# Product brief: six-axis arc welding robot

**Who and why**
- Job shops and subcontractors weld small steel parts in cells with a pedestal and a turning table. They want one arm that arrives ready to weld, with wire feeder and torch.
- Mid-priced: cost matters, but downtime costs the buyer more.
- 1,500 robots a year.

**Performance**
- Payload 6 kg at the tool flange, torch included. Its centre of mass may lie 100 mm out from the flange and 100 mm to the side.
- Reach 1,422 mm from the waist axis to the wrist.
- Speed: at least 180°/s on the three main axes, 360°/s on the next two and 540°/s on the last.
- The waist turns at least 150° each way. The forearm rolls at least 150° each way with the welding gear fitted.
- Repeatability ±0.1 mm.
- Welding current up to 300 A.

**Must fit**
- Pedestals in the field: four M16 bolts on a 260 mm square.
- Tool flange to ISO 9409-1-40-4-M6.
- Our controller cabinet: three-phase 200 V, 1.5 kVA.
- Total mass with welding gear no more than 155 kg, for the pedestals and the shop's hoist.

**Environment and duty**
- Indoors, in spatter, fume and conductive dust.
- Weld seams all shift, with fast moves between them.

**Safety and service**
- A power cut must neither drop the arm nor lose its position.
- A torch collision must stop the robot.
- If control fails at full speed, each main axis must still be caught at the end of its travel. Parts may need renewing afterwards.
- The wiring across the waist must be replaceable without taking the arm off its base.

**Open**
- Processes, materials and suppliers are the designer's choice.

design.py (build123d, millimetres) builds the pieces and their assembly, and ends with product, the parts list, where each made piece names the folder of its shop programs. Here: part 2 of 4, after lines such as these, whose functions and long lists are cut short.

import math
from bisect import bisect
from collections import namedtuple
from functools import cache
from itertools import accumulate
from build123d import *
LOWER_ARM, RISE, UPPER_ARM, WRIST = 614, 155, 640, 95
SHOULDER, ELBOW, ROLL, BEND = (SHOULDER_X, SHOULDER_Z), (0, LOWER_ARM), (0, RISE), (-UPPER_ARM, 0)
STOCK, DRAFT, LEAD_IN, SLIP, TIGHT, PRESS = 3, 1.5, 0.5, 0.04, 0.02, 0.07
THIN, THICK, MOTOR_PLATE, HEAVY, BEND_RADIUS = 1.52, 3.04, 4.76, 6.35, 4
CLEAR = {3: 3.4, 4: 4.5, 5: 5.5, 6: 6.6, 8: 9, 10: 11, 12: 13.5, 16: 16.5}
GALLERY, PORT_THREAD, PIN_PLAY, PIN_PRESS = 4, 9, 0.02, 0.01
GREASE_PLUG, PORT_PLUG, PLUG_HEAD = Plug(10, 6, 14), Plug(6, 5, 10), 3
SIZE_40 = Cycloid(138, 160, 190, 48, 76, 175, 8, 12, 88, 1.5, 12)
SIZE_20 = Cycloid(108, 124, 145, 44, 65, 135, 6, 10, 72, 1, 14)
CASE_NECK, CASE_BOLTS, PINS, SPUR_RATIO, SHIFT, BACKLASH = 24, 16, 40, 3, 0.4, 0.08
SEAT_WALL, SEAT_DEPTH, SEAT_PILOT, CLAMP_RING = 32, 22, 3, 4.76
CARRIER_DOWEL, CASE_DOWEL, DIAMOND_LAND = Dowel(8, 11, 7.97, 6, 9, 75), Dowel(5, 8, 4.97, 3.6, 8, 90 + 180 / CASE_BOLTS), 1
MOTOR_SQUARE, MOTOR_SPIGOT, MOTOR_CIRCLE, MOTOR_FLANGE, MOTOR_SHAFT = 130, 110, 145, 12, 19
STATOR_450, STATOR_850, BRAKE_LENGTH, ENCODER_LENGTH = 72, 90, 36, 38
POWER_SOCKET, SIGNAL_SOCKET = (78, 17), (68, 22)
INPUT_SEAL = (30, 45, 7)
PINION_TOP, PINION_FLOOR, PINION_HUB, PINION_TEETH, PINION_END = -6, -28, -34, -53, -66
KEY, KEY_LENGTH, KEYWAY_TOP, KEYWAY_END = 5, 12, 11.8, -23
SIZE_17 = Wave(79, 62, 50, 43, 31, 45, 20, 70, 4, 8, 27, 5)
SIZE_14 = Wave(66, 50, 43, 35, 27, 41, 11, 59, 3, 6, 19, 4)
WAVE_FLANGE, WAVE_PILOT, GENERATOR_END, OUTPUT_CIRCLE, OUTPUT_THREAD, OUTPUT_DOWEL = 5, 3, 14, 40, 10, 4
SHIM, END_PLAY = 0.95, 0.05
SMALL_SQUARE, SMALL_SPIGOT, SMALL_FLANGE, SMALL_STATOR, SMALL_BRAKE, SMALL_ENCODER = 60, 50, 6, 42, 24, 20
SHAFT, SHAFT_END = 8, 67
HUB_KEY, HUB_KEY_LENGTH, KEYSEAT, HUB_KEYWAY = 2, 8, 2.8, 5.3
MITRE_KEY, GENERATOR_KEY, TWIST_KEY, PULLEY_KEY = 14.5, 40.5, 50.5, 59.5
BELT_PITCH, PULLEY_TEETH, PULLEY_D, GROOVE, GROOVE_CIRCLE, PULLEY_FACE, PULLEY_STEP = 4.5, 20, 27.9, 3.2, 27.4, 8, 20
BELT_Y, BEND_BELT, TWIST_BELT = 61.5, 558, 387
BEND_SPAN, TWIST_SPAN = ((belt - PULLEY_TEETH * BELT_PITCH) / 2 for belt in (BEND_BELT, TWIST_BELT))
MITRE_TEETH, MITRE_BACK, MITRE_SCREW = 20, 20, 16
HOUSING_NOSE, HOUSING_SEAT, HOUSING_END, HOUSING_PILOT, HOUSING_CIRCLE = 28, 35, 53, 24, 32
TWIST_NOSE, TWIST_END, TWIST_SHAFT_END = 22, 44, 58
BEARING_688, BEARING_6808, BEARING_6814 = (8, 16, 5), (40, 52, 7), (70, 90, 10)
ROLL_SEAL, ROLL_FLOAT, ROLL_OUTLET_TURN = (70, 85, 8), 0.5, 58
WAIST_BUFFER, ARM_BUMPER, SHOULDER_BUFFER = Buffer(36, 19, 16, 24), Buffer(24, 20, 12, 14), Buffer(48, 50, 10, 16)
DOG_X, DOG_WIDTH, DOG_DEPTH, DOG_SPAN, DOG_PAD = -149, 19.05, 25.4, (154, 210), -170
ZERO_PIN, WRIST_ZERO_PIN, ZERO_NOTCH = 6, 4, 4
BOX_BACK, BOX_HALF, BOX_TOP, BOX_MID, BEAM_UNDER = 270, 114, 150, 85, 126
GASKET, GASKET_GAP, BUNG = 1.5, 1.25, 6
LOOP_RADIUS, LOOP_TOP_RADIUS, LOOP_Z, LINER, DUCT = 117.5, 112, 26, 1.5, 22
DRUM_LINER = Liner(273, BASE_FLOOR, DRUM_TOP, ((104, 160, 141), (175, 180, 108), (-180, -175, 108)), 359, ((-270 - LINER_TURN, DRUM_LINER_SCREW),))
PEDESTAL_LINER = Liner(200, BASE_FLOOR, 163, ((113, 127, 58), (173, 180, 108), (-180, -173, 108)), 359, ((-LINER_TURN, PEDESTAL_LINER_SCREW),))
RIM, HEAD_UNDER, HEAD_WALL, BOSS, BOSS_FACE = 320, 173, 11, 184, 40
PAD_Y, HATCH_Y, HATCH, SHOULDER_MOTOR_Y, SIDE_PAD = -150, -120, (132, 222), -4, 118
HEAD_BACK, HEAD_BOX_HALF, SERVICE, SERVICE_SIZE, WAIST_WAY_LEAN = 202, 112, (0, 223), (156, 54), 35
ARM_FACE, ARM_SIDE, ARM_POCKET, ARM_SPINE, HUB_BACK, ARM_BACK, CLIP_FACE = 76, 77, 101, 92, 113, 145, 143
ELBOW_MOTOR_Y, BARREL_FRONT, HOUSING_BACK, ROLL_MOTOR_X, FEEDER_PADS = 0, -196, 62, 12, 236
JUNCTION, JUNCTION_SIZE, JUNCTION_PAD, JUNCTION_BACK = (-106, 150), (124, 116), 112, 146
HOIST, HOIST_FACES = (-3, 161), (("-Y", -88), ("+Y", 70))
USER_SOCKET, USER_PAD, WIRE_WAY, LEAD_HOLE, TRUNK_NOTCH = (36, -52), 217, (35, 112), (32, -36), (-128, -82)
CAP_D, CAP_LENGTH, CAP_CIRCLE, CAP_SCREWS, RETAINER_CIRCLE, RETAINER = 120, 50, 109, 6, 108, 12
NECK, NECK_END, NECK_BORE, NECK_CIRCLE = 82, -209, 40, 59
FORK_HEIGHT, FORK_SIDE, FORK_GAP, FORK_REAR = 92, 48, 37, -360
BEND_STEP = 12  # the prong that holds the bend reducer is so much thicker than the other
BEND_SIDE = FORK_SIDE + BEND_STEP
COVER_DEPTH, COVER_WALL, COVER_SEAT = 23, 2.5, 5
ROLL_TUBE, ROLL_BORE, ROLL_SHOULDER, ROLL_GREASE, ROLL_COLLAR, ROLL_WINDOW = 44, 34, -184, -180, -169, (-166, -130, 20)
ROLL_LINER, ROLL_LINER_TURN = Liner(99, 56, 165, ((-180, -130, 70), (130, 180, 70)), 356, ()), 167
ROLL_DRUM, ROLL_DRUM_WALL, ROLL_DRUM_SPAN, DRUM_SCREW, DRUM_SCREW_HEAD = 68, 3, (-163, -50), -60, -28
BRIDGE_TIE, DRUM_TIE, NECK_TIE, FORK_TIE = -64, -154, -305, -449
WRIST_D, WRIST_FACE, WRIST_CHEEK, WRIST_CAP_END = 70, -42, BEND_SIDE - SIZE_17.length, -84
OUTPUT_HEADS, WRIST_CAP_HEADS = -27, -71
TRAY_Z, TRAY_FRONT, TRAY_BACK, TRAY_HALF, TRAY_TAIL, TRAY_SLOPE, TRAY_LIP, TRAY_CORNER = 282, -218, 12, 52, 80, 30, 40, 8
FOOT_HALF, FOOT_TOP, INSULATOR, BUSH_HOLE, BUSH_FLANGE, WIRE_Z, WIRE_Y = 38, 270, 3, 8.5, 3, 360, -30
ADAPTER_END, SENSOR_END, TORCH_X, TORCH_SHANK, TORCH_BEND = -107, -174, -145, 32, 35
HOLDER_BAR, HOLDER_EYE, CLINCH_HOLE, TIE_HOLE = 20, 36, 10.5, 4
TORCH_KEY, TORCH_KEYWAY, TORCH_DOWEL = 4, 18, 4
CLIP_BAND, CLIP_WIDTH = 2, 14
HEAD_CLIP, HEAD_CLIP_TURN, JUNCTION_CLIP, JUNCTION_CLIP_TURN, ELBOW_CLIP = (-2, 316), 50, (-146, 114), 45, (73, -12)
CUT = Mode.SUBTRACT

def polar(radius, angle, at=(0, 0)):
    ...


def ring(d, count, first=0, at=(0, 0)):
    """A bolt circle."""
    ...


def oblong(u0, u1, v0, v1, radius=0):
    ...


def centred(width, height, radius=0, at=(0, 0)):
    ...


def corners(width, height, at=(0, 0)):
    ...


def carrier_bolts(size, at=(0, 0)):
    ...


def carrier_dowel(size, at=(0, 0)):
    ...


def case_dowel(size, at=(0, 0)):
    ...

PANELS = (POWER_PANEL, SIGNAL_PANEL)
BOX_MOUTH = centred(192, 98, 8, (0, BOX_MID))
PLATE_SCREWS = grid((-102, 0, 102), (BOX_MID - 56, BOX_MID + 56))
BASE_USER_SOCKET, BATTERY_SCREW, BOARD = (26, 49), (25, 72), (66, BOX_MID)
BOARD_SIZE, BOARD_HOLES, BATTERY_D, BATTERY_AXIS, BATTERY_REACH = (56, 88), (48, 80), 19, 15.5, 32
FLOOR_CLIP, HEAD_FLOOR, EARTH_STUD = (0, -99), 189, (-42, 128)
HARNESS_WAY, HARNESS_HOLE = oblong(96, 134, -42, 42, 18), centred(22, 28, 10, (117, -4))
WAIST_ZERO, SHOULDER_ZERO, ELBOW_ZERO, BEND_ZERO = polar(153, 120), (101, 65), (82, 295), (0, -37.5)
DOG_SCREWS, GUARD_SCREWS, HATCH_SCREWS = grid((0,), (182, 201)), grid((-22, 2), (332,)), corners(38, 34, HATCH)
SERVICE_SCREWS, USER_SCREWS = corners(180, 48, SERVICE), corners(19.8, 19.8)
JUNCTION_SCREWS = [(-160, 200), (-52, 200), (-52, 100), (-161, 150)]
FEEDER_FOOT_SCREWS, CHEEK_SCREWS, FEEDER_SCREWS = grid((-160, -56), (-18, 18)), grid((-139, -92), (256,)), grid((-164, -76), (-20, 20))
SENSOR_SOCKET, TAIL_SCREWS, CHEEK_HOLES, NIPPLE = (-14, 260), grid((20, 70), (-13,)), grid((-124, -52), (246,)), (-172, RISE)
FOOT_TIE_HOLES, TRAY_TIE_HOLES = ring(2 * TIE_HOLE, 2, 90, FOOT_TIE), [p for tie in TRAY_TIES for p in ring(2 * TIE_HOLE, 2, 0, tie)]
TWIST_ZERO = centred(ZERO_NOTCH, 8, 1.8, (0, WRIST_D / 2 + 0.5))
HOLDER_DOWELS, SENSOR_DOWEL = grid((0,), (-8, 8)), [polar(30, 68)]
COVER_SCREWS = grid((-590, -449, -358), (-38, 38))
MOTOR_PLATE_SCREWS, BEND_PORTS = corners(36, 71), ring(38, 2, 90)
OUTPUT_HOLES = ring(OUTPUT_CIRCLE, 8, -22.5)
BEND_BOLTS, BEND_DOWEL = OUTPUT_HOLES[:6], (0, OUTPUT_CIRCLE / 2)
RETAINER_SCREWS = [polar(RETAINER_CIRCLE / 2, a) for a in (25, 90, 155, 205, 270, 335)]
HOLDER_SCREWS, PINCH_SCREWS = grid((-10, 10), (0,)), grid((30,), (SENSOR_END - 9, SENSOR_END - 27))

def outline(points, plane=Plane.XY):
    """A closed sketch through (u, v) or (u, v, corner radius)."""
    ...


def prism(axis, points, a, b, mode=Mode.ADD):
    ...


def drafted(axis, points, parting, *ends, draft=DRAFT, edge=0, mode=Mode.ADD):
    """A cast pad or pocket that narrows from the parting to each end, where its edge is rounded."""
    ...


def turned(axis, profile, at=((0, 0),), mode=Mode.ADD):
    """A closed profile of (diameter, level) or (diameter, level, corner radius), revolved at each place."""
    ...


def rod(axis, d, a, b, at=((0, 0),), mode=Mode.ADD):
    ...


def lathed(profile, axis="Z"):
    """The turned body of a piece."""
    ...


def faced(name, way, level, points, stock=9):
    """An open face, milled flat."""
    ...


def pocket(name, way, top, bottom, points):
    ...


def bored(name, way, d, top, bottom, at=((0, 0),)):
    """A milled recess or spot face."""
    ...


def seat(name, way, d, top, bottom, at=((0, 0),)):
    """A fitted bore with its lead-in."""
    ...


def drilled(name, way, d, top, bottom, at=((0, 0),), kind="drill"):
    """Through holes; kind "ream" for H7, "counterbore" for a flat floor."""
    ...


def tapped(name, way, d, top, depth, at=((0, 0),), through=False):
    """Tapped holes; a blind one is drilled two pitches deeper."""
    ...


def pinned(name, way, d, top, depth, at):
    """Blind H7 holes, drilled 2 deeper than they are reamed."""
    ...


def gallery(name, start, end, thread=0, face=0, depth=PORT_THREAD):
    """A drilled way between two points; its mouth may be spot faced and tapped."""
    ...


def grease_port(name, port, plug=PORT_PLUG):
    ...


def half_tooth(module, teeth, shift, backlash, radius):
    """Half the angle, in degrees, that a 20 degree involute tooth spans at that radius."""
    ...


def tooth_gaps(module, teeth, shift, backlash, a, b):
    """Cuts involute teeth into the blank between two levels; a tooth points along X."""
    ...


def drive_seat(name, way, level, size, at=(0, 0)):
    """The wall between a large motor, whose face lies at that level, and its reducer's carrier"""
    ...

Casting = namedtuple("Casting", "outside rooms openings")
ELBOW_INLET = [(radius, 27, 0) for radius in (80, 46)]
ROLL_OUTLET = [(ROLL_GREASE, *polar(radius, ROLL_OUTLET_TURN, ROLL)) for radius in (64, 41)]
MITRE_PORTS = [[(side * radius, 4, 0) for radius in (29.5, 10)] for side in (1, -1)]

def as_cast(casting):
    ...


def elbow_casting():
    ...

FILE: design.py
def make_elbow_housing():
    flange = ROLL_MOTOR_X - WAVE_FLANGE
    with BuildPart() as housing:
        as_cast(elbow_casting())
        pocket("elbow motor face", "-Y", -STOCK - 1, ELBOW_MOTOR_Y, oblong(-67, 90, -90, 68, 10))
        bored("reducer room", "+Y", SIZE_20.pilot + 4, BOSS_FACE + 3, ELBOW_MOTOR_Y + SEAT_WALL + SEAT_PILOT)
        drive_seat("elbow", "-Y", ELBOW_MOTOR_Y, SIZE_20)
        bored("nipple pad", "-Y", 24, -73, -70, [NIPPLE])
        tapped("grease nipple", "-Y", 6, -70, 8, [NIPPLE])
        gallery("roll grease way", (ROLL_GREASE - 1, -40, RISE), (NIPPLE[0], -61, RISE))  # to the roll bearing, between its two seals
        grease_port("roll grease outlet", ROLL_OUTLET)
        grease_port("elbow grease inlet", ELBOW_INLET)
        gallery("elbow grease way", (48, 33, 0), (48, 27, 0))
        pinned("zero hole", "+Y", ZERO_PIN, BOSS_FACE + 4, 10, [polar(*ELBOW_ZERO)])
        pocket("bumper way", "+Y", 63, ARM_SIDE - ARM_BUMPER.height - 1.5, oblong(24.5, 74, 74, 118, 10))
        faced("junction box", "+Y", JUNCTION_BACK, centred(JUNCTION_SIZE[0] + 6, JUNCTION_SIZE[1] + 6, 0, JUNCTION), 4)
        pocket("trunk notch", "+Y", JUNCTION_BACK, JUNCTION_PAD, oblong(*TRUNK_NOTCH, 78, 116, 10))
        bored("trunk clip pad", "+Y", 30, JUNCTION_BACK, JUNCTION_PAD, [JUNCTION_CLIP])
        tapped("trunk clip", "+Y", 6, JUNCTION_PAD, 12, [JUNCTION_CLIP])
        tapped("cover screws", "+Y", 4, JUNCTION_BACK, 9, JUNCTION_SCREWS)
        # Two M12 swivel hoist rings go here, 680 above the centre of mass; with the lower arm upright the robot hangs level. Plugged in use
        for way, y in HOIST_FACES:
            bored("hoist pad", way, 42, y + math.copysign(3, y), y, [HOIST])
            tapped("hoist ring", way, 12, y, 24, [HOIST])
        faced("front", "-X", BARREL_FRONT, centred(136, 136, 0, ROLL), 5)
        bored("shaft way", "-X", 81, BARREL_FRONT, ROLL_COLLAR + 5, [ROLL])
        # The reducer's cross roller bearing locates the roll shaft; this one floats
        seat("front roll bearing", "-X", BEARING_6814[1], BARREL_FRONT, ROLL_SHOULDER + ROLL_FLOAT, [ROLL])
        seat("inner roll seal", "-X", ROLL_SEAL[1], ROLL_SHOULDER + ROLL_FLOAT, ROLL_COLLAR, [ROLL])
        tapped("retainer screws", "-X", 5, BARREL_FRONT, 11, [(y, z + RISE) for y, z in RETAINER_SCREWS])
        faced("back", "+X", HOUSING_BACK, oblong(-86, 66, RISE - 70, RISE + 64), 5)
        bored("motor way", "+X", 100, HOUSING_BACK, 48, [ROLL])
        bored("reducer face", "+X", 84, flange + 4, flange, [ROLL])
        seat("roll reducer", "+X", SIZE_17.body, flange, -31, [ROLL])
        tapped("reducer screws", "+X", 4, flange, 11, ring(SIZE_17.circle, SIZE_17.bolts, 0, ROLL))
        tapped("cap screws", "+X", 4, HOUSING_BACK, 8.5, ring(CAP_CIRCLE, CAP_SCREWS, 0, ROLL))
        faced("feeder pads", "+Z", FEEDER_PADS, oblong(-176, -40, -34, 34), 4)
        tapped("feeder screws", "+Z", 8, FEEDER_PADS, 15, FEEDER_FOOT_SCREWS)
        pocket("socket pad", "+Z", USER_PAD + 4, USER_PAD, oblong(USER_SOCKET[0] - 20, USER_SOCKET[0] + 20, -74, 14, 10))
        drilled("user socket", "+Z", 16, USER_PAD, USER_PAD - 20, [USER_SOCKET])
        tapped("user socket screws", "+Z", 3, USER_PAD, 8, [(USER_SOCKET[0] + u, USER_SOCKET[1] + v) for u, v in USER_SCREWS])
        tapped("lead clip", "-Y", 6, ELBOW_MOTOR_Y, 12, [ELBOW_CLIP])
        drilled("elbow motor leads", "-Z", 20, 76, 92, [LEAD_HOLE])
    return housing.part


def stadium(grow=0.0):
    """The outline of the fork and its covers."""
    half = FORK_HEIGHT / 2 + grow
    return oblong(-UPPER_ARM - half, FORK_REAR + half, -half, half, half - 0.5)


@cache
def upper_arm_casting():
    fork_bar = centred(8, 8, 3, (FORK_TIE, -8))
    with BuildPart() as outside:
        drafted("Y", stadium(1.3), 0, -FORK_SIDE - STOCK, BEND_SIDE + STOCK)
        turned("X", [(0, NECK_END + 5), (NECK + 4, NECK_END + 2), (NECK + 4, NECK_END - 8, 2), (NECK, NECK_END - 12, 4), (NECK, -352), (0, -352)])
        drafted("Y", oblong(-340, NECK_END - 4, -8, 8, 5), 0, -45, 45, draft=3, edge=2)  # side ribs of the neck
    with BuildPart() as room:  # motor room
        prism("Y", [(-574, 0, 8), (-536, -41, 6), (-326, -41, 34), (-326, 41, 34), (-536, 41, 6)], 10 - FORK_SIDE, BEND_SIDE - 10)
        rod("X", NECK_BORE - 6, -340, NECK_END)
        turned("X", [(0, -335), (62, -335), (66, -240, 8), (30, -228), (0, -228)])
        prism("Y", centred(8, 8, 3, (NECK_TIE, -9.5)), -40, 40, CUT)  # tie bars of the wrist harness
        prism("Z", fork_bar, -45, 45, CUT)
    with BuildPart() as windows:
        drafted("Y", [(-570, 0, 8), (-540, -33, 8), (-340, -33, 26), (-340, 33, 26), (-540, 33, 8)], 0, -70, 70 + BEND_STEP)
        prism("Z", fork_bar, -45, 45, CUT)
    with BuildPart() as neck:
        turned("X", [(0, NECK_END - 2), (NECK_BORE - 6, NECK_END - 2), (NECK_BORE - 6, NECK_END + 30), (0, NECK_END + 33)])
    with BuildPart() as gap:  # between the prongs
        drafted("Y", [(-715, -62, 5), (-524, -62, 5), (-585, 0, 14), (-524, 62, 5), (-715, 62, 5)], 0, -FORK_GAP, FORK_GAP)
    return Casting(outside.part, [room.part], [windows.part, neck.part, gap.part])


def make_upper_arm():
    with BuildPart() as arm:
        as_cast(upper_arm_casting())
        for way, side, span in (("+Y", BEND_SIDE, BEND_SPAN), ("-Y", -FORK_SIDE, TWIST_SPAN)):
            faced("cover face", way, side, stadium(3), 4)
            tapped("cover screws", way, 4, side, 10, COVER_SCREWS[2:], through=True)
            tapped("prong cover screws", way, 4, side, FORK_SIDE - FORK_GAP, COVER_SCREWS[:2], through=side < 0)
            tapped("motor plate screws", way, 4, side, 10, [(x + span - UPPER_ARM, z) for x, z in MOTOR_PLATE_SCREWS], through=True)
        bored("reducer flange", "+Y", SIZE_17.flange + 1, BEND_SIDE, BEND_SIDE - WAVE_FLANGE, [BEND])
        seat("bend reducer", "+Y", SIZE_17.body, BEND_SIDE - WAVE_FLANGE, FORK_GAP - 1, [BEND])
        tapped("reducer screws", "+Y", 4, BEND_SIDE - WAVE_FLANGE, 12.5, ring(SIZE_17.circle, SIZE_17.bolts, 0, BEND))
        seat("wrist bearing", "-Y", BEARING_6808[1], -FORK_SIDE, 1 - FORK_GAP, [BEND])  # bored in line with the reducer's seat; the outer ring floats
        drilled("bend zero hole", "-Y", WRIST_ZERO_PIN, -FORK_SIDE, -FORK_GAP, [(BEND_ZERO[0] - UPPER_ARM, BEND_ZERO[1])], "ream")  # it also vents the belt room
        pocket("roll zero notch", "+Y", 46, 42, centred(22, ZERO_NOTCH, 1.8, (NECK_END - 6, 0)))
        faced("neck", "+X", NECK_END, centred(NECK + 8, NECK + 8), 6)
        seat("shaft spigot", "+X", NECK_BORE, NECK_END, NECK_END - 6)
        tapped("shaft screws", "+X", 5, NECK_END, 17, ring(NECK_CIRCLE, 8, 22.5))
    return arm.part


@cache
def wrist_casting():
    with BuildPart() as outside:
        turned("Y", [(0, -HOUSING_SEAT - 2), (58, -HOUSING_SEAT - 2, 2), (62, 0), (59, WRIST_CHEEK + 2, 2), (0, WRIST_CHEEK + 2)])
        turned("Z", [(0, -8), (46, -8), (47, -25, 4), (WRIST_D, -33, 3), (WRIST_D, WRIST_FACE - 2), (0, WRIST_FACE - 4)])
    return Casting(outside.part, [], [])


def make_wrist_body():
    with BuildPart() as wrist:
        as_cast(wrist_casting())
        faced("reducer face", "-Z", WRIST_FACE, centred(WRIST_D + 2, WRIST_D + 2), 5)
        bored("gear housing room", "-Z", 44, WRIST_FACE, -HOUSING_SEAT)
        seat("gear housing pilot", "-Z", HOUSING_PILOT, -HOUSING_SEAT, -4)
        tapped("gear housing screws", "-Z", 3, -HOUSING_SEAT, 7.5, ring(HOUSING_CIRCLE, 4, 45))
        tapped("reducer screws", "-Z", 3, WRIST_FACE, 7.5, ring(SIZE_14.circle, SIZE_14.bolts))
        faced("trunnion face", "-Y", -HOUSING_SEAT, centred(64, 64), 3)
        seat("trunnion pilot", "-Y", HOUSING_PILOT, -HOUSING_SEAT, -20)
        bored("gear room", "-Y", 23, -20, 12)
        tapped("trunnion screws", "-Y", 3, -HOUSING_SEAT, 7, ring(HOUSING_CIRCLE, 4, 45))
        drilled("zero pad", "-Y", 6, -HOUSING_SEAT - 1, 3 - HOUSING_SEAT, [BEND_ZERO], "counterbore")
        pinned("zero hole", "-Y", WRIST_ZERO_PIN, 3 - HOUSING_SEAT, 4, [BEND_ZERO])
        for port in MITRE_PORTS:
            grease_port("grease port", port)
        bored("cheek", "+Y", SIZE_17.body + 2, WRIST_D / 2, WRIST_CHEEK)
        seat("output pilot", "+Y", SIZE_17.pilot, WRIST_CHEEK, 11)
        # Six through bolts into the reducer's steel output ring: at 6 N m each, friction holds twice the bend's peak torque
        drilled("output screw heads", "-Y", 9.5, -HOUSING_SEAT, OUTPUT_HEADS, BEND_BOLTS, "counterbore")
        drilled("output screws", "-Y", CLEAR[5], OUTPUT_HEADS, WRIST_CHEEK, BEND_BOLTS)
        pinned("output dowel", "+Y", OUTPUT_DOWEL, WRIST_CHEEK, 6, [BEND_DOWEL])
    return wrist.part


def fork_cover_casting():
    with BuildPart() as room:
        drafted("Z", stadium(-COVER_WALL), 0, COVER_DEPTH - COVER_WALL, draft=2.5, edge=14.5)
        for x, z in COVER_SCREWS:
            drafted("Z", centred(15, 35, 7, (x, z + math.copysign(10, z))), COVER_DEPTH, -1, draft=3, mode=CUT)
    with BuildPart() as outside:
        drafted("Z", stadium(), 0, COVER_DEPTH, draft=2.5, edge=17)
        for x, z in COVER_SCREWS:
            drafted("Z", centred(10, 30, 4.5, (x, z + math.copysign(10, z))), COVER_DEPTH, COVER_SEAT, draft=3, edge=0.5, mode=CUT)
    return Casting(outside.part, [room.part], [])


def make_fork_cover():  # it is bedded on liquid gasket, which is not drawn
    with BuildPart() as cover:
        as_cast(fork_cover_casting())
        drilled("screw holes", "+Z", CLEAR[4], COVER_SEAT, 0, COVER_SCREWS)
    return cover.part


def cap_notches(half, floor):
    with BuildPart(mode=Mode.PRIVATE) as notch:
        drafted("Z", oblong(CAP_CIRCLE / 2 - half, CAP_D, -half, half, half - 1), CAP_LENGTH, floor, draft=3, edge=0.6)
    with PolarLocations(0, CAP_SCREWS):
        add(notch.part, mode=CUT)


def rear_cap_casting():
    with BuildPart() as room:
        turned("Z", [(0, 0), (CAP_D - 6, 0), (CAP_D - 9, 20, 21), (87, CAP_LENGTH - 3, 9), (0, CAP_LENGTH - 3)])
        cap_notches(10, -1)
    with BuildPart() as outside:
        turned("Z", [(0, 0), (CAP_D, 0), (CAP_D - 3, 21, 24), (91, CAP_LENGTH, 12), (0, CAP_LENGTH)])
        cap_notches(7, COVER_SEAT)
    return Casting(outside.part, [room.part], [])


def make_rear_cap():
    with BuildPart() as cap:
        as_cast(rear_cap_casting())
        drilled("screw holes", "+Z", CLEAR[4], COVER_SEAT, 0, ring(CAP_CIRCLE, CAP_SCREWS))
    return cap.part


# ---------------------------------------------------------------- turned and milled pieces

def broken(profile, size=LEAD_IN):
    """The profile with a chamfer on each square outside corner."""
    area = sum(a[0] * b[1] - b[0] * a[1] for a, b in zip(profile, profile[1:] + profile[:1]))
    out = []
    for a, b, c in zip(profile[-1:] + profile[:-1], profile, profile[1:] + profile[:1]):
        back, on = Vector((a[0] - b[0]) / 2, a[1] - b[1]), Vector((c[0] - b[0]) / 2, c[1] - b[1])
        square = b[0] and len(b) == 2 and abs(back.dot(on)) < 1e-6 and on.cross(back).Z * area > 0
        out += [(b[0] + 2 * size * v.X, b[1] + size * v.Y) for v in (back.normalized(), on.normalized())] if square else [b]
    return out


def pinion_tip(size):
    return size.module * (size.teeth + 2 * SHIFT + 2)


def pinion_neck(size):
    return math.floor(pinion_tip(size) - 4.5 * size.module)


def pinion(size):
    tip, neck, floor = pinion_tip(size), pinion_neck(size), PINION_FLOOR
    with BuildPart() as gear:
        lathed(broken([(MOTOR_SHAFT, PINION_TOP), (INPUT_SEAL[0], PINION_TOP), (INPUT_SEAL[0], PINION_HUB + 2), (INPUT_SEAL[0] - 2, PINION_HUB),
                       (neck, PINION_HUB), (neck, PINION_TEETH), (tip, PINION_TEETH, 0), (tip, PINION_END), (CLEAR[5], PINION_END, 0),
                       (CLEAR[5], floor, 0), (MOTOR_SHAFT, floor)]))
        prism("Z", oblong(0, KEYWAY_TOP, -KEY / 2, KEY / 2), PINION_TOP, KEYWAY_END, CUT)
        drilled("keyway run-out", "+X", 6, INPUT_SEAL[0] / 2, 8, [(0, KEYWAY_END)])  # on the dry side of the seal's lip
        tooth_gaps(size.module, size.teeth, SHIFT, BACKLASH, PINION_END, PINION_TEETH)
    return gear.part


def make_large_pinion():
    return pinion(SIZE_40)


def make_small_pinion():
    return pinion(SIZE_20)


def make_roll_shaft():
    output = ROLL_MOTOR_X - SIZE_17.length
    front = BEARING_6814[0] + TIGHT / 2  # bearing seat, k5
    with BuildPart() as shaft:
        lathed(broken([(ROLL_BORE, NECK_END - 4), (NECK_BORE - SLIP, NECK_END - 4), (NECK_BORE - SLIP, NECK_END), (front, NECK_END),
                       (front, ROLL_SHOULDER), (75, ROLL_SHOULDER), (75, ROLL_GREASE), (ROLL_SEAL[0], ROLL_GREASE), (ROLL_SEAL[0], ROLL_COLLAR - 3),
                       (ROLL_SEAL[0] - 2, ROLL_COLLAR), (ROLL_TUBE, ROLL_COLLAR), (ROLL_TUBE, output), (SIZE_17.pilot, output, 0),
                       (SIZE_17.pilot, output - WAVE_PILOT - 0.5), (0, output - WAVE_PILOT - 0.5), (0, output - 20), (ROLL_BORE, output - 20)]), "X")
        pocket("wire window", "-Z", -ROLL_TUBE / 2, -6, oblong(*ROLL_WINDOW[:2], -ROLL_WINDOW[2] / 2, ROLL_WINDOW[2] / 2, 9))
        drilled("neck screws", "-X", CLEAR[5], NECK_END, ROLL_COLLAR, ring(NECK_CIRCLE, 8, 22.5))
        tapped("drum screw", "-Z", 4, -ROLL_TUBE / 2, 6, [(DRUM_SCREW, 0)], through=True)
        tapped("output screws", "+X", 5, output, 13, ring(SIZE_17.out_circle, 6))
    return shaft.part


def make_roll_drum():  # it passes the lip of the inner roll seal
    (front, rear), inside, hub = ROLL_DRUM_SPAN, ROLL_DRUM - 2 * ROLL_DRUM_WALL, ROLL_TUBE + 0.2
    with BuildPart() as drum:
        lathed(broken([(inside, front), (ROLL_DRUM, front), (ROLL_DRUM, rear), (hub, rear), (hub, DRUM_SCREW - 10), (inside, DRUM_SCREW - 10)]), "X")
        pocket("wire notch", "-Z", -ROLL_DRUM / 2, -13, oblong(front - 8, front + 25, -12, 40, 7))
        drilled("screw head", "-Z", 8, -ROLL_DRUM / 2, DRUM_SCREW_HEAD, [(DRUM_SCREW, 0)], "counterbore")
        drilled("screw hole", "-Z", CLEAR[4], DRUM_SCREW_HEAD, 1 - hub / 2, [(DRUM_SCREW, 0)])
        drilled("tie hole", "+Y", 5, ROLL_DRUM / 2, inside / 2 - 1, [(DRUM_TIE + 8, 0)])
    return drum.part


def make_roll_retainer():
    with BuildPart() as retainer:
        lathed(broken([(82, ROLL_FLOAT - 2), (BEARING_6814[1] - SLIP, ROLL_FLOAT - 2), (BEARING_6814[1] - SLIP, 0), (128, 0), (128, RETAINER - 4), (122, RETAINER),
                       (ROLL_SEAL[1], RETAINER), (ROLL_SEAL[1], RETAINER - ROLL_SEAL[2]), (82, RETAINER - ROLL_SEAL[2])]))
        drilled("screw holes", "+Z", CLEAR[5], RETAINER, 0, RETAINER_SCREWS)
        drilled("screw heads", "+Z", 10, RETAINER, RETAINER - 5, RETAINER_SCREWS, "counterbore")
        pocket("roll zero notch", "+Z", RETAINER, RETAINER - 2, centred(22, ZERO_NOTCH, 1.8, (56, 0)))
    return retainer.part


def gear_housing(nose, end, outside):
    race, width = BEARING_688[1] - TIGHT / 2, BEARING_688[2]
    with BuildPart() as housing:
        lathed(broken([(race, nose), (HOUSING_PILOT - PIN_PLAY, nose), (HOUSING_PILOT - PIN_PLAY, HOUSING_SEAT), *outside, (SIZE_14.recess - SLIP, end), (race, end),
                       (race, end - width), (13.5, end - width), (13.5, nose + width), (race, nose + width)], 0.3))
        drilled("screw holes", "+Z", CLEAR[3], end, HOUSING_SEAT, ring(HOUSING_CIRCLE, 4, 45))
        drilled("screw heads", "+Z", 6, end, end - 3.5, ring(HOUSING_CIRCLE, 4, 45), "counterbore")
    return housing.part


def make_gear_housing():
    trunnion = BEARING_6808[0] + TIGHT / 2
    return gear_housing(HOUSING_NOSE, HOUSING_END, [(trunnion, HOUSING_SEAT), (trunnion, FORK_SIDE), (SIZE_14.recess - SLIP, FORK_SIDE)])


def make_twist_housing():
    return gear_housing(TWIST_NOSE, TWIST_END, [(SIZE_14.recess - SLIP, HOUSING_SEAT)])


def wrist_shaft(start, collar, end, keys):
    with BuildPart() as shaft:
        lathed(broken([(0, start), (SHAFT, start), (SHAFT, collar[0]), (10.5, collar[0]), (10.5, collar[1]), (SHAFT, collar[1]), (SHAFT, end), (0, end)], 0.3))
        for z in keys:
            pocket("keyseat", "+X", SHAFT / 2, KEYSEAT, centred(HUB_KEY, HUB_KEY_LENGTH, 0.9, (0, z)))
    return shaft.part


SHAFT_KEYS = [(MITRE_KEY, PULLEY_KEY), (MITRE_KEY, TWIST_KEY), (GENERATOR_KEY, PULLEY_KEY)]


def make_gear_shaft():
    return wrist_shaft(8, (MITRE_BACK, HOUSING_NOSE), SHAFT_END, SHAFT_KEYS[0])


def make_twist_shaft():
    return wrist_shaft(8, (MITRE_BACK, TWIST_NOSE), TWIST_SHAFT_END, SHAFT_KEYS[1])


def make_bend_shaft():  # the wave generator's thrust goes outward into the cap's shoulder, and inward into a shim that sets the end play
    floor = FORK_SIDE - SIZE_17.floor
    return wrist_shaft(floor - BEARING_688[2], (floor, FORK_SIDE - GENERATOR_END), SHAFT_END, SHAFT_KEYS[2])


def make_bend_cap():  # bedded on liquid gasket; with its sealed bearing it keeps the grease off the belt
    with BuildPart() as cap:
        lathed(broken([(BEARING_688[1] - TIGHT / 2, -2), (SIZE_17.recess - SLIP, -2), (SIZE_17.recess - SLIP, 0), (SIZE_17.flange, 0), (SIZE_17.flange, 4),
                       (13.5, 4), (13.5, 3), (BEARING_688[1] - TIGHT / 2, 3)], 0.3))
        drilled("screw holes", "+Z", CLEAR[4], 4, 0, ring(SIZE_17.circle, SIZE_17.bolts))
        tapped("grease ports", "+Z", PORT_PLUG.thread, 4, 6, BEND_PORTS, through=True)
    return cap.part


def hub_keyway(a, b, top=HUB_KEYWAY):
    prism("Z", oblong(0, top, -HUB_KEY / 2, HUB_KEY / 2), a, b, CUT)


def make_pulley():  # 20 grooves of 4.5 pitch
    hub, end, half = HOUSING_END - BELT_Y, SHAFT_END - BELT_Y, PULLEY_FACE / 2
    with BuildPart() as pulley:
        lathed(broken([(SHAFT, hub), (10.5, hub), (10.5, -end), (PULLEY_STEP + PRESS, -end), (PULLEY_STEP + PRESS, -half), (PULLEY_D, -half, 0),
                       (PULLEY_D, half, 0), (PULLEY_STEP + PRESS, half), (PULLEY_STEP + PRESS, end), (SHAFT, end)], 0.3))
        with BuildSketch():
            with PolarLocations(GROOVE_CIRCLE / 2 + 2, PULLEY_TEETH):
                SlotCenterToCenter(4, GROOVE)
        extrude(amount=half, both=True, mode=CUT)
        hub_keyway(hub, end)
        tapped("set screw", "+X", 3, PULLEY_D / 2, PULLEY_D / 2 - 3, through=True)  # in the root of a groove; it bears on the key
    return pulley.part


def make_pulley_flange():
    with BuildPart() as flange:
        lathed(broken([(PULLEY_STEP, 0), (PULLEY_D, 0), (33, 0.5), (33, 1.5, 0), (PULLEY_STEP, 1.5, 0)], 0.3))
    return flange.part


def make_wrist_cap():
    top, floor = WRIST_FACE - 0.3, WRIST_FACE - WAVE_FLANGE
    with BuildPart() as cap:
        lathed(broken([(SIZE_14.flange + 0.1, top), (WRIST_D, top), (WRIST_D, WRIST_CAP_END + 1.5), (WRIST_D - 3, WRIST_CAP_END), (50.6, WRIST_CAP_END),
                       (50.6, floor), (SIZE_14.flange + 0.1, floor)]))
        drilled("screw holes", "-Z", CLEAR[3], WRIST_CAP_HEADS, floor, ring(SIZE_14.circle, SIZE_14.bolts))
        drilled("screw heads", "-Z", 6, WRIST_CAP_END, WRIST_CAP_HEADS, ring(SIZE_14.circle, SIZE_14.bolts), "counterbore")
        pocket("twist zero notch", "-Z", WRIST_CAP_END, WRIST_CAP_END + 6, TWIST_ZERO)
    return cap.part


def make_tool_flange():  # ISO 9409-1-40-4-M6
    output = WRIST_FACE - SIZE_14.length
    with BuildPart() as flange:
        lathed(broken([(SIZE_14.pilot, output), (50 - SLIP, output), (50 - SLIP, -WRIST), (25, -WRIST), (25, 6 - WRIST), (SIZE_14.pilot, 6 - WRIST)]))
        tapped("output screws", "-Z", 4, 6 - WRIST, WRIST - 6 + output, ring(SIZE_14.out_circle, 6), through=True)
        tapped("tool screws", "-Z", 6, -WRIST, WRIST + output, ring(40, 4, 45), through=True)
        drilled("pin hole", "-Z", 6, -WRIST, output, [(20, 0)], "ream")
    return flange.part


def make_sensor_adapter():
    with BuildPart() as adapter:
        lathed(broken([(20, -WRIST), (50, -WRIST), (50, WRIST_CAP_END - 2), (WRIST_D, WRIST_CAP_END - 2), (WRIST_D, ADAPTER_END), (20, ADAPTER_END)]))
        drilled("tool screws", "-Z", CLEAR[6], ADAPTER_END, -WRIST, ring(40, 4, 45))
        drilled("screw heads", "-Z", 11, ADAPTER_END, ADAPTER_END + 6.5, ring(40, 4, 45), "counterbore")
        drilled("pin hole", "-Z", 6.02, ADAPTER_END, -WRIST, [(20, 0)], "ream")
        tapped("sensor screws", "-Z", 4, ADAPTER_END, 10, ring(60, 4))
        pinned("sensor dowel", "-Z", TORCH_DOWEL + PIN_PLAY, ADAPTER_END, 7, SENSOR_DOWEL)
        pocket("twist zero notch", "+Z", WRIST_CAP_END - 2, WRIST_CAP_END - 8, TWIST_ZERO)
    return adapter.part


DOG_SEAT = DOG_X - DOG_DEPTH + 8.5


def make_stop_dog():  # the cheeks of its slot take the blow; the screws only keep it there
    with BuildPart() as dog:
        prism("X", oblong(-DOG_WIDTH / 2, DOG_WIDTH / 2, *DOG_SPAN), DOG_X - DOG_DEPTH, DOG_X)
        drilled("screw holes", "-X", CLEAR[8], DOG_SEAT, DOG_X, DOG_SCREWS)
        drilled("screw heads", "-X", 14, DOG_X - DOG_DEPTH, DOG_SEAT, DOG_SCREWS, "counterbore")
    return dog.part


HOLDER_EAR = oblong(TORCH_X - 12, TORCH_X + 12, 0, 37, 3)
HOLDER_ARM = oblong(TORCH_X, 52, -13, 13, 6)


def holder_plan():
    with BuildSketch(Plane.XY.offset(SENSOR_END)) as plan:
        add(outline(HOLDER_ARM))
        add(outline(HOLDER_EAR))
        with Locations((TORCH_X, 0)):
            Circle(24)
        fillet(plan.vertices().filter_by(lambda v: abs(math.dist((v.X, v.Y), (TORCH_X, 0)) - 24) < 0.01 and abs(v.Y) > 1), 10)
    return plan.sketch


def make_torch_holder():
    with BuildPart() as holder:
        extrude(holder_plan(), -HOLDER_EYE)
        faced("step", "-Z", SENSOR_END - HOLDER_BAR, oblong(TORCH_X + 24, 54, -24, 24), HOLDER_EYE - HOLDER_BAR)
        seat("torch shank", "-Z", TORCH_SHANK, SENSOR_END - HOLDER_EYE, SENSOR_END, [(TORCH_X, 0)])
        drilled("sensor screws", "-Z", CLEAR[6], SENSOR_END - HOLDER_BAR, SENSOR_END, HOLDER_SCREWS)
        pinned("dowels", "+Z", TORCH_DOWEL, SENSOR_END, 6, HOLDER_DOWELS)
        prism("Z", oblong(TORCH_X, TORCH_X + TORCH_KEYWAY, -TORCH_KEY / 2, TORCH_KEY / 2), SENSOR_END - HOLDER_EYE, SENSOR_END, CUT)
        tapped("pinch threads", "-X", 5, TORCH_X, 12, PINCH_SCREWS, through=True)
        drilled("pinch screws", "-X", CLEAR[5], TORCH_X - 12, TORCH_X, PINCH_SCREWS)
        prism("X", oblong(0, 40, SENSOR_END - HOLDER_EYE, SENSOR_END), TORCH_X - 1, TORCH_X + 1, CUT)
    return holder.part

# ---------------------------------------------------------------- sheet pieces and the board

def flat_piece(points, thickness, *holes):
    """A flat blank with holes given as (diameter, places)."""
    with BuildPart() as blank:
        prism("Z", points, 0, thickness)
        for d, at in holes:
            rod("Z", d, 0, thickness, at, CUT)
    return blank.part


PLATE = centred(2 * BOX_HALF - 8, 127, 4, (0, BOX_MID))
SOCKET_SCREWS = [p for panel in PANELS for p in corners(*panel.holes, panel.at)]


def make_connector_plate():
    with BuildPart() as plate:
        add(flat_piece(PLATE, HEAVY, (CLEAR[5], PLATE_SCREWS), (CLEAR[16], [BASE_USER_SOCKET])))
        for panel in PANELS:
            prism("Z", centred(*panel.window, 2, panel.at), 0, HEAVY, CUT)
        tapped("socket screws", "+Z", 4, HEAVY, HEAVY, SOCKET_SCREWS, through=True)
        tapped("earth stud", "+Z", 4, HEAVY, HEAVY, [EARTH_STUD], through=True)
        tapped("battery clip", "+Z", 4, HEAVY, HEAVY, [BATTERY_SCREW], through=True)
        drilled("standoffs", "+Z", 4.2, HEAVY, 0, corners(*BOARD_HOLES, BOARD))
    return plate.part


def make_plate_gasket():  # the plate squeezes it by a sixth
    with BuildPart() as gasket:
        add(flat_piece(PLATE, GASKET, (CLEAR[5], PLATE_SCREWS)))
        prism("Z", BOX_MOUTH, 0, GASKET, CUT)
    return gasket.part


def make_service_cover():  # over the plug pairs in the head
    return flat_piece(centred(196, 68, 6, SERVICE), THIN, (CLEAR[4], SERVICE_SCREWS))


def liner(size):
    """A rolled strip, for a harness loop to glide on; its notches key it to the casting"""
    with BuildPart() as band:
        turned("Z", oblong(size.d - 2 * LINER, size.d, size.foot, size.top))
        for start, end, height in (*size.notches, (size.span / 2, -size.span / 2, size.top)):
            prism("Z", [(0, 0), polar(size.d, start), polar(size.d, end)], size.foot, height, CUT)
        for angle, z in size.holes:
            with Locations(Rot(0, 0, angle)):
                rod("X", CLEAR[5], 0, size.d, [(0, z)], CUT)
    return band.part


def make_drum_liner():
    return liner(DRUM_LINER)


def make_pedestal_liner():
    return liner(PEDESTAL_LINER)


def make_roll_liner():  # fed in round the loop through the junction box; it springs out against the barrel
    return liner(ROLL_LINER)


JUNCTION_LID = centred(*JUNCTION_SIZE, 11, JUNCTION)
TRUNK_BUNG = [(TRUNK_NOTCH[0], JUNCTION_PAD), (-120, JUNCTION_PAD), (-120, 132, 10), (-90, 132, 10), (-90, JUNCTION_PAD),
              (TRUNK_NOTCH[1], JUNCTION_PAD), (TRUNK_NOTCH[1], JUNCTION_BACK), (TRUNK_NOTCH[0], JUNCTION_BACK)]


def make_junction_cover():
    return flat_piece(JUNCTION_LID, THIN, (CLEAR[4], JUNCTION_SCREWS))


def make_junction_gasket():
    return flat_piece(JUNCTION_LID, GASKET, (CLEAR[4], JUNCTION_SCREWS))


def make_trunk_bung():  # closes the junction box round the trunk
    return flat_piece(TRUNK_BUNG, BUNG)


def make_floor_bung():  # keeps what falls into the head out of the base; it goes round the trunk
    with BuildPart() as bung:
        prism("Z", HARNESS_WAY, 0, BUNG)
        prism("Z", HARNESS_HOLE, 0, BUNG, CUT)
    return bung.part


def make_clamp_ring():  # spreads the carrier screws' load on the casting; a quarter turn brings the elbow's holes into use
    with BuildPart() as plate:
        rod("Z", MOTOR_SPIGOT - 1, 0, CLAMP_RING)
        rod("Z", 51, 0, CLAMP_RING, mode=CUT)
        rod("Z", SIZE_40.carrier_bolt + 1, 0, CLAMP_RING, carrier_bolts(SIZE_40), CUT)
        rod("Z", SIZE_20.carrier_bolt + 1, 0, CLAMP_RING, [(v, u) for u, v in carrier_bolts(SIZE_20)], CUT)
    return plate.part


def make_hatch_cover():
    return flat_piece(centred(52, 48, 5, HATCH), THIN, (CLEAR[4], HATCH_SCREWS))


def make_feeder_insulator():
    return flat_piece(oblong(-208, -64, -48, 48, 4), INSULATOR, (BUSH_HOLE, FEEDER_SCREWS))


def make_battery_board():
    return flat_piece(centred(*BOARD_SIZE), 1.6, (3.2, corners(*BOARD_HOLES)))


def make_motor_plate():  # its slots set the belt's tension
    with BuildPart() as plate:
        add(flat_piece(centred(62, 82, 3), MOTOR_PLATE, (SMALL_SPIGOT + 0.4, [(0, 0)])))
        with BuildSketch():
            with Locations(*MOTOR_PLATE_SCREWS):
                SlotOverall(CLEAR[4] + 4, CLEAR[4])
        extrude(amount=MOTOR_PLATE, mode=CUT)
        tapped("motor screws", "+Z", 4, MOTOR_PLATE, MOTOR_PLATE, ring(SIZE_17.circle, 4, 45), through=True)
    return plate.part


INSIDE, OUTSIDE = BEND_RADIUS, BEND_RADIUS + THICK
GUARD_X, GUARD_RETURN, GUARD_SPAN = 52, 44, (364, 424)
GUARD = [(GUARD_X, GUARD_SPAN[1]), (GUARD_X - 12, GUARD_SPAN[1], 6), (-32, 454, 4), (-32, 322, 4), (12, 322, 4), (12, GUARD_SPAN[0], 4), (GUARD_X, GUARD_SPAN[0])]
BRACKET_HALF, FOOT_SPAN = FOOT_HALF + THICK, (-174, -42)
CHEEK = [(-178, TRAY_Z), (-178, 238, 3), (-36, 238, 3), (-14, TRAY_Z - 18, 3), (-14, TRAY_Z)]
AT_TAIL = Pos(TRAY_BACK, 0, TRAY_Z + THICK) * Rot(0, TRAY_SLOPE, 0)


def make_plug_guard():
    with BuildPart() as guard:
        prism("Y", [(-40, 0), (GUARD_X - THICK, 0, INSIDE), (GUARD_X - THICK, -GUARD_RETURN), (GUARD_X, -GUARD_RETURN), (GUARD_X, THICK, OUTSIDE), (-40, THICK)], 300, 460)
        prism("Z", GUARD, -GUARD_RETURN, THICK, Mode.INTERSECT)
        rod("Z", CLEAR[6], 0, THICK, GUARD_SCREWS, CUT)
    return guard.part


def channel(half, web, tips, span):
    """A bent channel along X, with the outside of its web and the tips of its legs at those heights."""
    floor = web + math.copysign(THICK, tips - web)
    prism("X", [(-half, tips), (-half, web, OUTSIDE), (half, web, OUTSIDE), (half, tips), (half - THICK, tips), (half - THICK, floor, INSIDE),
                (THICK - half, floor, INSIDE), (THICK - half, tips)], *span)


def make_feeder_foot():
    with BuildPart() as foot:
        channel(FOOT_HALF, FEEDER_PADS, FOOT_TOP, FOOT_SPAN)
        rod("Z", CLEAR[8], FEEDER_PADS, FOOT_TOP, FEEDER_FOOT_SCREWS, CUT)
        rod("Z", TIE_HOLE, FEEDER_PADS, FOOT_TOP, FOOT_TIE_HOLES, CUT)
        rod("Y", CLINCH_HOLE, -FOOT_HALF, FOOT_HALF, CHEEK_SCREWS, CUT)
    return foot.part


def make_feeder_bracket():
    with BuildPart() as bracket:
        channel(BRACKET_HALF, TRAY_Z, CHEEK[1][1], (CHEEK[0][0], CHEEK[-1][0]))
        prism("Y", CHEEK, -BRACKET_HALF, BRACKET_HALF, Mode.INTERSECT)
        rod("Z", BUSH_HOLE, TRAY_Z - THICK, TRAY_Z, FEEDER_SCREWS, CUT)
        rod("Y", CLEAR[8], -BRACKET_HALF, BRACKET_HALF, CHEEK_SCREWS, CUT)
        rod("Y", TIE_HOLE, -BRACKET_HALF, BRACKET_HALF, CHEEK_HOLES, CUT)
    return bracket.part


def make_feeder_tray():
    top = TRAY_Z + THICK
    tip = polar(TRAY_TAIL, -TRAY_SLOPE, (TRAY_BACK, top))
    with BuildPart() as tray:
        prism("Y", [(TRAY_FRONT, top - TRAY_LIP), (TRAY_FRONT, top, OUTSIDE), (TRAY_BACK, top, OUTSIDE), tip, polar(THICK, -90 - TRAY_SLOPE, tip),
                    (TRAY_BACK - THICK * math.tan(math.radians(TRAY_SLOPE / 2)), TRAY_Z, INSIDE), (TRAY_FRONT + THICK, TRAY_Z, INSIDE),
                    (TRAY_FRONT + THICK, top - TRAY_LIP)], -TRAY_HALF, TRAY_HALF)
        fillet(tray.edges().filter_by(GeomType.LINE).filter_by(lambda edge: abs(edge.length - THICK) < 0.01), TRAY_CORNER)
        rod("Z", BUSH_HOLE, TRAY_Z, top, FEEDER_SCREWS, CUT)
        rod("Z", TIE_HOLE, TRAY_Z, top, TRAY_TIE_HOLES, CUT)
        rod("X", CLEAR[16], TRAY_FRONT, TRAY_FRONT + THICK, [SENSOR_SOCKET], CUT)
        with Locations(*[AT_TAIL * Pos(*p) for p in TAIL_SCREWS]):
            Cylinder(CLEAR[6] / 2, 4 * THICK, mode=CUT)
    return tray.part


# ---------------------------------------------------------------- bought units

def pin_ring(size):
    return size.module * (size.teeth * (1 + 2 * SPUR_RATIO) + 2) + 2


def cycloid_case(size):  # the unit's cycloid discs, main bearings and output seal are left undrawn
    groove = -size.seat - 8
    with BuildPart() as case:
        turned("Z", broken([(size.carrier + 0.4, -5), (size.pilot, -5), (size.pilot, -CASE_NECK), (size.flange, -CASE_NECK), (size.flange, -size.seat),
                            (size.pilot - SLIP, -size.seat), (size.pilot - SLIP, groove + 2, 0), (size.pilot - 5, groove + 2), (size.pilot - 5, groove - 2),
                            (size.pilot - SLIP, groove - 2, 0), (size.pilot - SLIP, -size.width), (size.carrier + 0.4, -size.width),
                            (size.carrier + 0.4, -52), (pin_ring(size), -52), (pin_ring(size), -20), (size.carrier + 0.4, -20)]))
        rod("Z", 4 * size.module, -34, -51, ring(pin_ring(size), PINS))
        rod("Z", CLEAR[size.bolt], -CASE_NECK, -size.seat, ring(size.circle, CASE_BOLTS), CUT)
        rod("Z", CASE_DOWEL.d + PIN_PLAY, CASE_DOWEL.height + 0.3 - size.seat, -size.seat, case_dowel(size), CUT)
    return case.part


def cranks(size):
    return ring(size.module * size.teeth * (1 + SPUR_RATIO), 2)


def cycloid_carrier(size):
    with BuildPart() as carrier:
        turned("Z", broken([(34, 0), (size.carrier - SLIP, 0), (size.carrier - SLIP, -19.9), (pin_ring(size) - 8, -19.9), (pin_ring(size) - 8, -52.1),
                            (size.carrier - SLIP, -52.1), (size.carrier - SLIP, -size.width), (34, -size.width)]))
        rod("Z", size.module * (size.teeth * SPUR_RATIO + 2) + 2, 0, -33, cranks(size), CUT)
        rod("Z", 16.1, 0, 2 - size.width, cranks(size), CUT)
        rod("Z", size.carrier_bolt, 0, -24, carrier_bolts(size), CUT)
        rod("Z", CARRIER_DOWEL.d, 0, -CARRIER_DOWEL.shank, carrier_dowel(size), CUT)
    return carrier.part


def crank_gear(size):
    teeth = size.teeth * SPUR_RATIO
    with BuildPart() as crank:
        rod("Z", size.module * (teeth + 2 - 2 * SHIFT), -32, -22)
        tooth_gaps(size.module, teeth, -SHIFT, BACKLASH, -32, -22)
        rod("Z", 16, 2.1 - size.width, -19)
    return crank.part


def large_stator(length):
    with BuildPart() as stator:
        prism("Z", centred(MOTOR_SQUARE, MOTOR_SQUARE), 0, MOTOR_FLANGE)
        rod("Z", 164, 0, MOTOR_FLANGE, mode=Mode.INTERSECT)
        prism("Z", [(*p, 8) for p in ring(134, 8, 22.5)], MOTOR_FLANGE, length)
        turned("Z", broken([(0, 0), (MOTOR_SPIGOT - SLIP, 0, 0), (MOTOR_SPIGOT - SLIP, -4), (0, -4)]))
        turned("Z", [(0, -4), (25.1, -4), (25.1, 13), (71, 13), (71, length - 4), (25.1, length - 4), (25.1, length), (0, length)], mode=CUT)
        rod("Z", CLEAR[8], 0, MOTOR_FLANGE, ring(MOTOR_CIRCLE, 4, 45), CUT)
    return stator.part


def large_rotor(length):
    end = length + BRAKE_LENGTH
    with BuildPart() as rotor:
        turned("Z", broken([(0, -27), (MOTOR_SHAFT - 0.02, -27), (MOTOR_SHAFT - 0.02, PINION_TOP), (25, PINION_TOP), (25, 13.1), (70, 13.1), (70, length - 4.1),
                            (25, length - 4.1), (25, end - 1), (9, end - 1), (9, end + 18), (0, end + 18)]))
        prism("Z", oblong(6.5, 12, -KEY / 2, KEY / 2), -8, -8 - KEY_LENGTH, CUT)
        rod("Z", 5, -27, -13, mode=CUT)
    return rotor.part


def make_large_brake():
    mouth, z = POWER_SOCKET
    with BuildPart() as brake:
        turned("Z", [(25.1, 0), (122, 0), (122, 5), (118, 6), (116, BRAKE_LENGTH, 7), (25.1, BRAKE_LENGTH)])
        rod("Z", 15, 22, BRAKE_LENGTH, ring(106, 4, 45), CUT)
        rod("Z", 8.5, 22, 27, ring(104, 4, 45))
        prism("X", centred(30, 30, 3, (0, z)), 50, mouth - 10)
        rod("X", 23, 50, mouth, [(0, z)])
    return brake.part


def make_large_encoder():
    mouth, z = SIGNAL_SOCKET
    with BuildPart() as encoder:
        turned("Z", [(9.1, 0), (88, 0), (88, 4), (84, 5), (80, ENCODER_LENGTH, 6), (0, ENCODER_LENGTH), (0, 19), (9.1, 19)])
        prism("Z", [(20, -32), (mouth - 10, -14, 3), (mouth - 10, 14, 3), (20, 32)], 6, ENCODER_LENGTH - 3)
        rod("X", 17, 50, mouth, [(0, z)])
        prism("Z", centred(42, 30, 2), ENCODER_LENGTH - 1.5, ENCODER_LENGTH, CUT)  # seat of the rating plate
    return encoder.part


# The gear maker houses its standard long-cup sets for this arm, with a cross roller bearing behind the cup; teeth and rollers are left undrawn
def wave_case(size):
    with BuildPart() as case:
        turned("Z", broken([(size.recess, 0), (size.flange, 0), (size.flange, -WAVE_FLANGE), (size.body - PIN_PLAY, -WAVE_FLANGE), (size.body - PIN_PLAY, 1 - size.length),
                            (size.cup + 8.1, 1 - size.length), (size.cup + 8.1, 3.1 - size.floor), (size.cup + 2, 3.1 - size.floor), (size.cup + 2, -3.2), (size.recess, -3.2)], 0.3))
        rod("Z", CLEAR[size.bolt], 0, -WAVE_FLANGE, ring(size.circle, size.bolts), CUT)
    return case.part


def flexspline(size):
    face, tip, pilot = -size.length, -size.length - WAVE_PILOT, size.pilot - PIN_PLAY
    with BuildPart() as cup:
        turned("Z", [(0, -size.floor), (size.cup, -size.floor), (size.cup, -8), (size.cup + 1.6, -8), (size.cup + 1.6, 3 - size.floor), (size.cup + 8, 3 - size.floor),
                     (size.cup + 8, face), (pilot, face), (pilot, tip + LEAD_IN), (pilot - 2 * LEAD_IN, tip), (0, tip)])
        rod("Z", CLEAR[size.out_bolt], -size.floor, face, ring(size.out_circle, 6), CUT)
        if size is SIZE_17:
            floor = -size.floor - BEARING_688[2] - END_PLAY - SHIM
            rod("Z", BEARING_688[1] + PIN_PLAY, -size.floor, floor, mode=CUT)
            rod("Z", size.out_bolt, face, face + OUTPUT_THREAD, OUTPUT_HOLES, CUT)
            rod("Z", OUTPUT_DOWEL + PIN_PLAY, face, face + 7, [(0, -BEND_DOWEL[1])], CUT)
    return cup.part


def wave_generator(size):
    with BuildPart() as generator:
        turned("Z", [(SHAFT, -2), (10.5, -2), (10.5, -3.3), (18, -3.3), (18, -9), (size.cup - 0.2, -9), (size.cup - 0.2, -GENERATOR_END), (SHAFT, -GENERATOR_END)])
        rod("X", 3, 0, 9, [(0, -6)], CUT)
        hub_keyway(-GENERATOR_END, -2)
    return generator.part


def small_body(start, length):
    prism("Z", centred(SMALL_SQUARE, SMALL_SQUARE, 5), 0, length)
    for u, v in ring(SIZE_17.circle + 12, 4, 45):
        prism("Z", centred(17, 17, 4, (u, v)), start, length, CUT)


def make_small_stator():
    with BuildPart() as stator:
        small_body(SMALL_FLANGE, SMALL_STATOR)
        rod("Z", SMALL_SPIGOT - SLIP, -3, 0)
        prism("X", centred(14, 11, 1, (0, 34)), 20, SMALL_SQUARE / 2 + 2)  # power socket
        turned("Z", [(0, -3), (14, -3), (14, 0), (8.1, 0), (8.1, 7), (29, 7), (29, 39), (8.1, 39), (8.1, SMALL_STATOR), (0, SMALL_STATOR)], mode=CUT)
        rod("Z", CLEAR[4], 0, SMALL_FLANGE, ring(SIZE_17.circle, 4, 45), CUT)
    return stator.part


def make_small_rotor():
    with BuildPart() as rotor:
        rod("Z", SHAFT, FORK_SIDE - SHAFT_END, SMALL_STATOR + SMALL_BRAKE + 10)
        rod("Z", 28, 7.1, 38.9)
        prism("X", centred(HUB_KEY, 12, 0.9, (0, -10)), KEYSEAT, KEYSEAT + HUB_KEY)  # it comes with its key
    return rotor.part


def make_small_brake():
    with BuildPart() as brake:
        small_body(0, SMALL_BRAKE)
        rod("Z", 8.1, 0, SMALL_BRAKE, mode=CUT)
    return brake.part


def make_small_encoder():
    with BuildPart() as encoder:
        turned("Z", [(8.1, 0), (56, 0), (54, SMALL_ENCODER, 4), (0, SMALL_ENCODER), (0, 11), (8.1, 11)])
        prism("X", centred(18, 10, 1, (0, 7)), 20, SMALL_SQUARE / 2 + 2)
    return encoder.part


def make_mitre_gear():
    """Module 1; the cone's apex is the origin."""
    cone, virtual = MITRE_TEETH / math.sqrt(2), MITRE_TEETH * math.sqrt(2)

    def on_cone(height, part=1.0):
        return (cone + height) * part * math.sqrt(2), (cone - height) * part / math.sqrt(2)

    def gap(part):
        heights = (-1.25, -0.7, -0.3, 0.2, 0.7, 1.2)
        flank = [polar(cone + h, 180 / virtual - half_tooth(1, virtual, 0, 0.12, cone + h)) for h in heights]
        flanks = flank + [(u, -v) for u, v in flank[::-1]]
        return Wire.make_polygon([(on_cone(u - cone, part)[0] / 2, v * part, on_cone(u - cone, part)[1]) for u, v in flanks])

    with BuildPart() as gear:
        toe, heel = on_cone(-1.8, 0.65), on_cone(-2.8)
        turned("Z", [(SHAFT, toe[1]), toe, on_cone(1, 0.65), on_cone(1), heel, (heel[0], MITRE_BACK), (SHAFT, MITRE_BACK)])
        with PolarLocations(0, MITRE_TEETH):
            add(Solid.make_loft([gap(0.55), gap(1.1)], ruled=True), mode=CUT)
        rod("X", 3, 0, 9, [(0, MITRE_SCREW)], CUT)
        hub_keyway(0, MITRE_BACK, 5)
    return gear.part


def belt(span):  # a toothed belt, drawn without its teeth
    with BuildPart() as band:
        with BuildSketch():
            with Locations((span / 2, 0)):
                SlotCenterToCenter(span, PULLEY_D + 2.4)
                SlotCenterToCenter(span, PULLEY_D, mode=CUT)
        extrude(amount=3, both=True)
    return band.part


def bearing_ring(size, inner):  # the balls are drawn as a bead on the inner ring, in the outer ring's groove
    bore, outside, width = size
    race = round(bore + 0.32 * (outside - bore), 1)
    small, large = (bore, race) if inner else (race + 0.1, outside)
    with BuildPart() as part:
        turned("Z", broken([(small, 0), (large, 0), (large, width), (small, width)], 0.2))
        play = 0 if inner else 0.05
        turned("Z", centred(0.8 * width + 4 * play, 0.4 * width + 2 * play, 0, (race, width / 2)), mode=Mode.ADD if inner else CUT)
    return part.part


def lip_seal(size):
    shaft, outside, width = size
    with BuildPart() as seal:
        turned("Z", [(outside, 0), (outside, width), (shaft + 1, width), (shaft, 2.5), (shaft, 1.5), (shaft + 4, 1), (shaft + 4, width - 2), (outside - 4, width - 2), (outside - 4, 0)])
    return seal.part


def o_ring(size):
    with BuildPart() as seal:
        Torus((size.pilot - 5 + 3) / 2, 1.5)
    return seal.part


@cache
def cap_screw(d, length):
    head, key = {3: (5.5, 2.5), 4: (7, 3), 5: (8.5, 4), 6: (10, 5), 8: (13, 6), 10: (16, 8), 12: (18, 10)}[d]
    with BuildPart() as screw:
        turned("Z", [(0, -length), (d - 0.8, -length), (d, 0.4 - length), (d, 0), (head, 0), (head, 0.9 * d), (head - 0.2 * d, d), (0, d)])
        prism("Z", ring(key / math.cos(math.pi / 6), 6), 0.45 * d, d, CUT)
    return screw.part


@cache
def set_screw(d, length):
    with BuildPart() as screw:
        turned("Z", [(0, -length), (d - 0.8, -length), (d, 0.4 - length), (d, 0), (0, 0)])
        prism("Z", ring(d / 2 / math.cos(math.pi / 6), 6), -0.4 * length, 0, CUT)
    return screw.part


def collar_plug(size):
    with BuildPart() as plug:
        turned("Z", [(0, -size.length), (size.thread - 0.8, -size.length), (size.thread, 0.4 - size.length), (size.thread, 0), (size.collar, 0), (size.collar, PLUG_HEAD, 1), (0, PLUG_HEAD)])
        prism("Z", ring(size.thread / 2 / math.cos(math.pi / 6), 6), -1, PLUG_HEAD, CUT)
    return plug.part


@cache
def nut(d):
    flats, height = {6: (10, 5.2), 16: (20, 4)}[d]
    with BuildPart() as part:
        prism("Z", ring(flats / math.cos(math.pi / 6), 6), 0, height)
        rod("Z", d, 0, height, mode=CUT)
    return part.part


def make_cheek_nut():
    with BuildPart() as part:
        turned("Z", [(8, -2.2), (CLINCH_HOLE + SLIP, -2.2), (CLINCH_HOLE + SLIP, 0), (12.7, 0), (12.7, 5.5), (8, 5.5)])
    return part.part


def make_feeder_bush():  # the feeder is at welding voltage: these reach through the earthed bracket and tray into the insulator
    with BuildPart() as bush:
        turned("Z", [(6.2, -8.8), (8.2, -8.8), (8.2, 0), (18, 0), (18, BUSH_FLANGE), (6.2, BUSH_FLANGE)])
    return bush.part


def tube(d, bore, length):
    with BuildPart() as part:
        turned("Z", [(bore, 0), (d, 0), (d, length), (bore, length)] if bore else broken([(0, 0), (d, 0), (d, length), (0, length)]))
    return part.part


def diamond_pin(size):  # relieved along X, which points at the reducer's axis: the pilot alone centres, and the lands clock
    flank = [(DIAMOND_LAND / 2, -size.head / 2), (size.waist / 2, 0), (DIAMOND_LAND / 2, size.head / 2)]
    with BuildPart() as pin:
        turned("Z", broken([(0, 0), (size.head, 0, 0), (size.head, size.height), (0, size.height)]))
        prism("Z", [*flank, *((-u, -v) for u, v in flank)], 0, size.height, Mode.INTERSECT)
        turned("Z", broken([(0, -size.shank), (size.d + PIN_PRESS, -size.shank), (size.d + PIN_PRESS, 0, 0), (0, 0)]))
    return pin.part


def make_key():
    with BuildPart() as key:
        prism("Z", oblong(6.5, 6.5 + KEY, -KEY / 2, KEY / 2), -8, -8 - KEY_LENGTH)
    return key.part


def make_hub_key():
    with BuildPart() as key:
        prism("X", centred(HUB_KEY, HUB_KEY_LENGTH, 0.9), KEYSEAT, KEYSEAT + HUB_KEY)
    return key.part


def make_battery_clip():  # its jaws close to 18 when empty, and are drawn sprung open by the cell
    with BuildPart() as clip:
        prism("Z", centred(11, CLIP_WIDTH), 0, 8)
        rod("Y", BATTERY_D + 2, -CLIP_WIDTH / 2, CLIP_WIDTH / 2, [(0, BATTERY_AXIS)])
        rod("Y", BATTERY_D, -CLIP_WIDTH, CLIP_WIDTH, [(0, BATTERY_AXIS)], CUT)
        prism("Z", centred(9, CLIP_WIDTH), 1, BATTERY_AXIS, CUT)
        prism("Z", centred(15, CLIP_WIDTH), BATTERY_AXIS, 2 * BATTERY_AXIS, CUT)
        prism("Z", oblong(-4.5, 4.5, 0, BATTERY_REACH + 4.5, 2), 0, 1)  # its foot keeps the screw clear of the cell
        rod("Z", CLEAR[4], 0, 1, [(0, BATTERY_REACH)], CUT)
    return clip.part


def clip_eye(size):
    return size.reach, 0, size.bore / 2 + CLIP_BAND
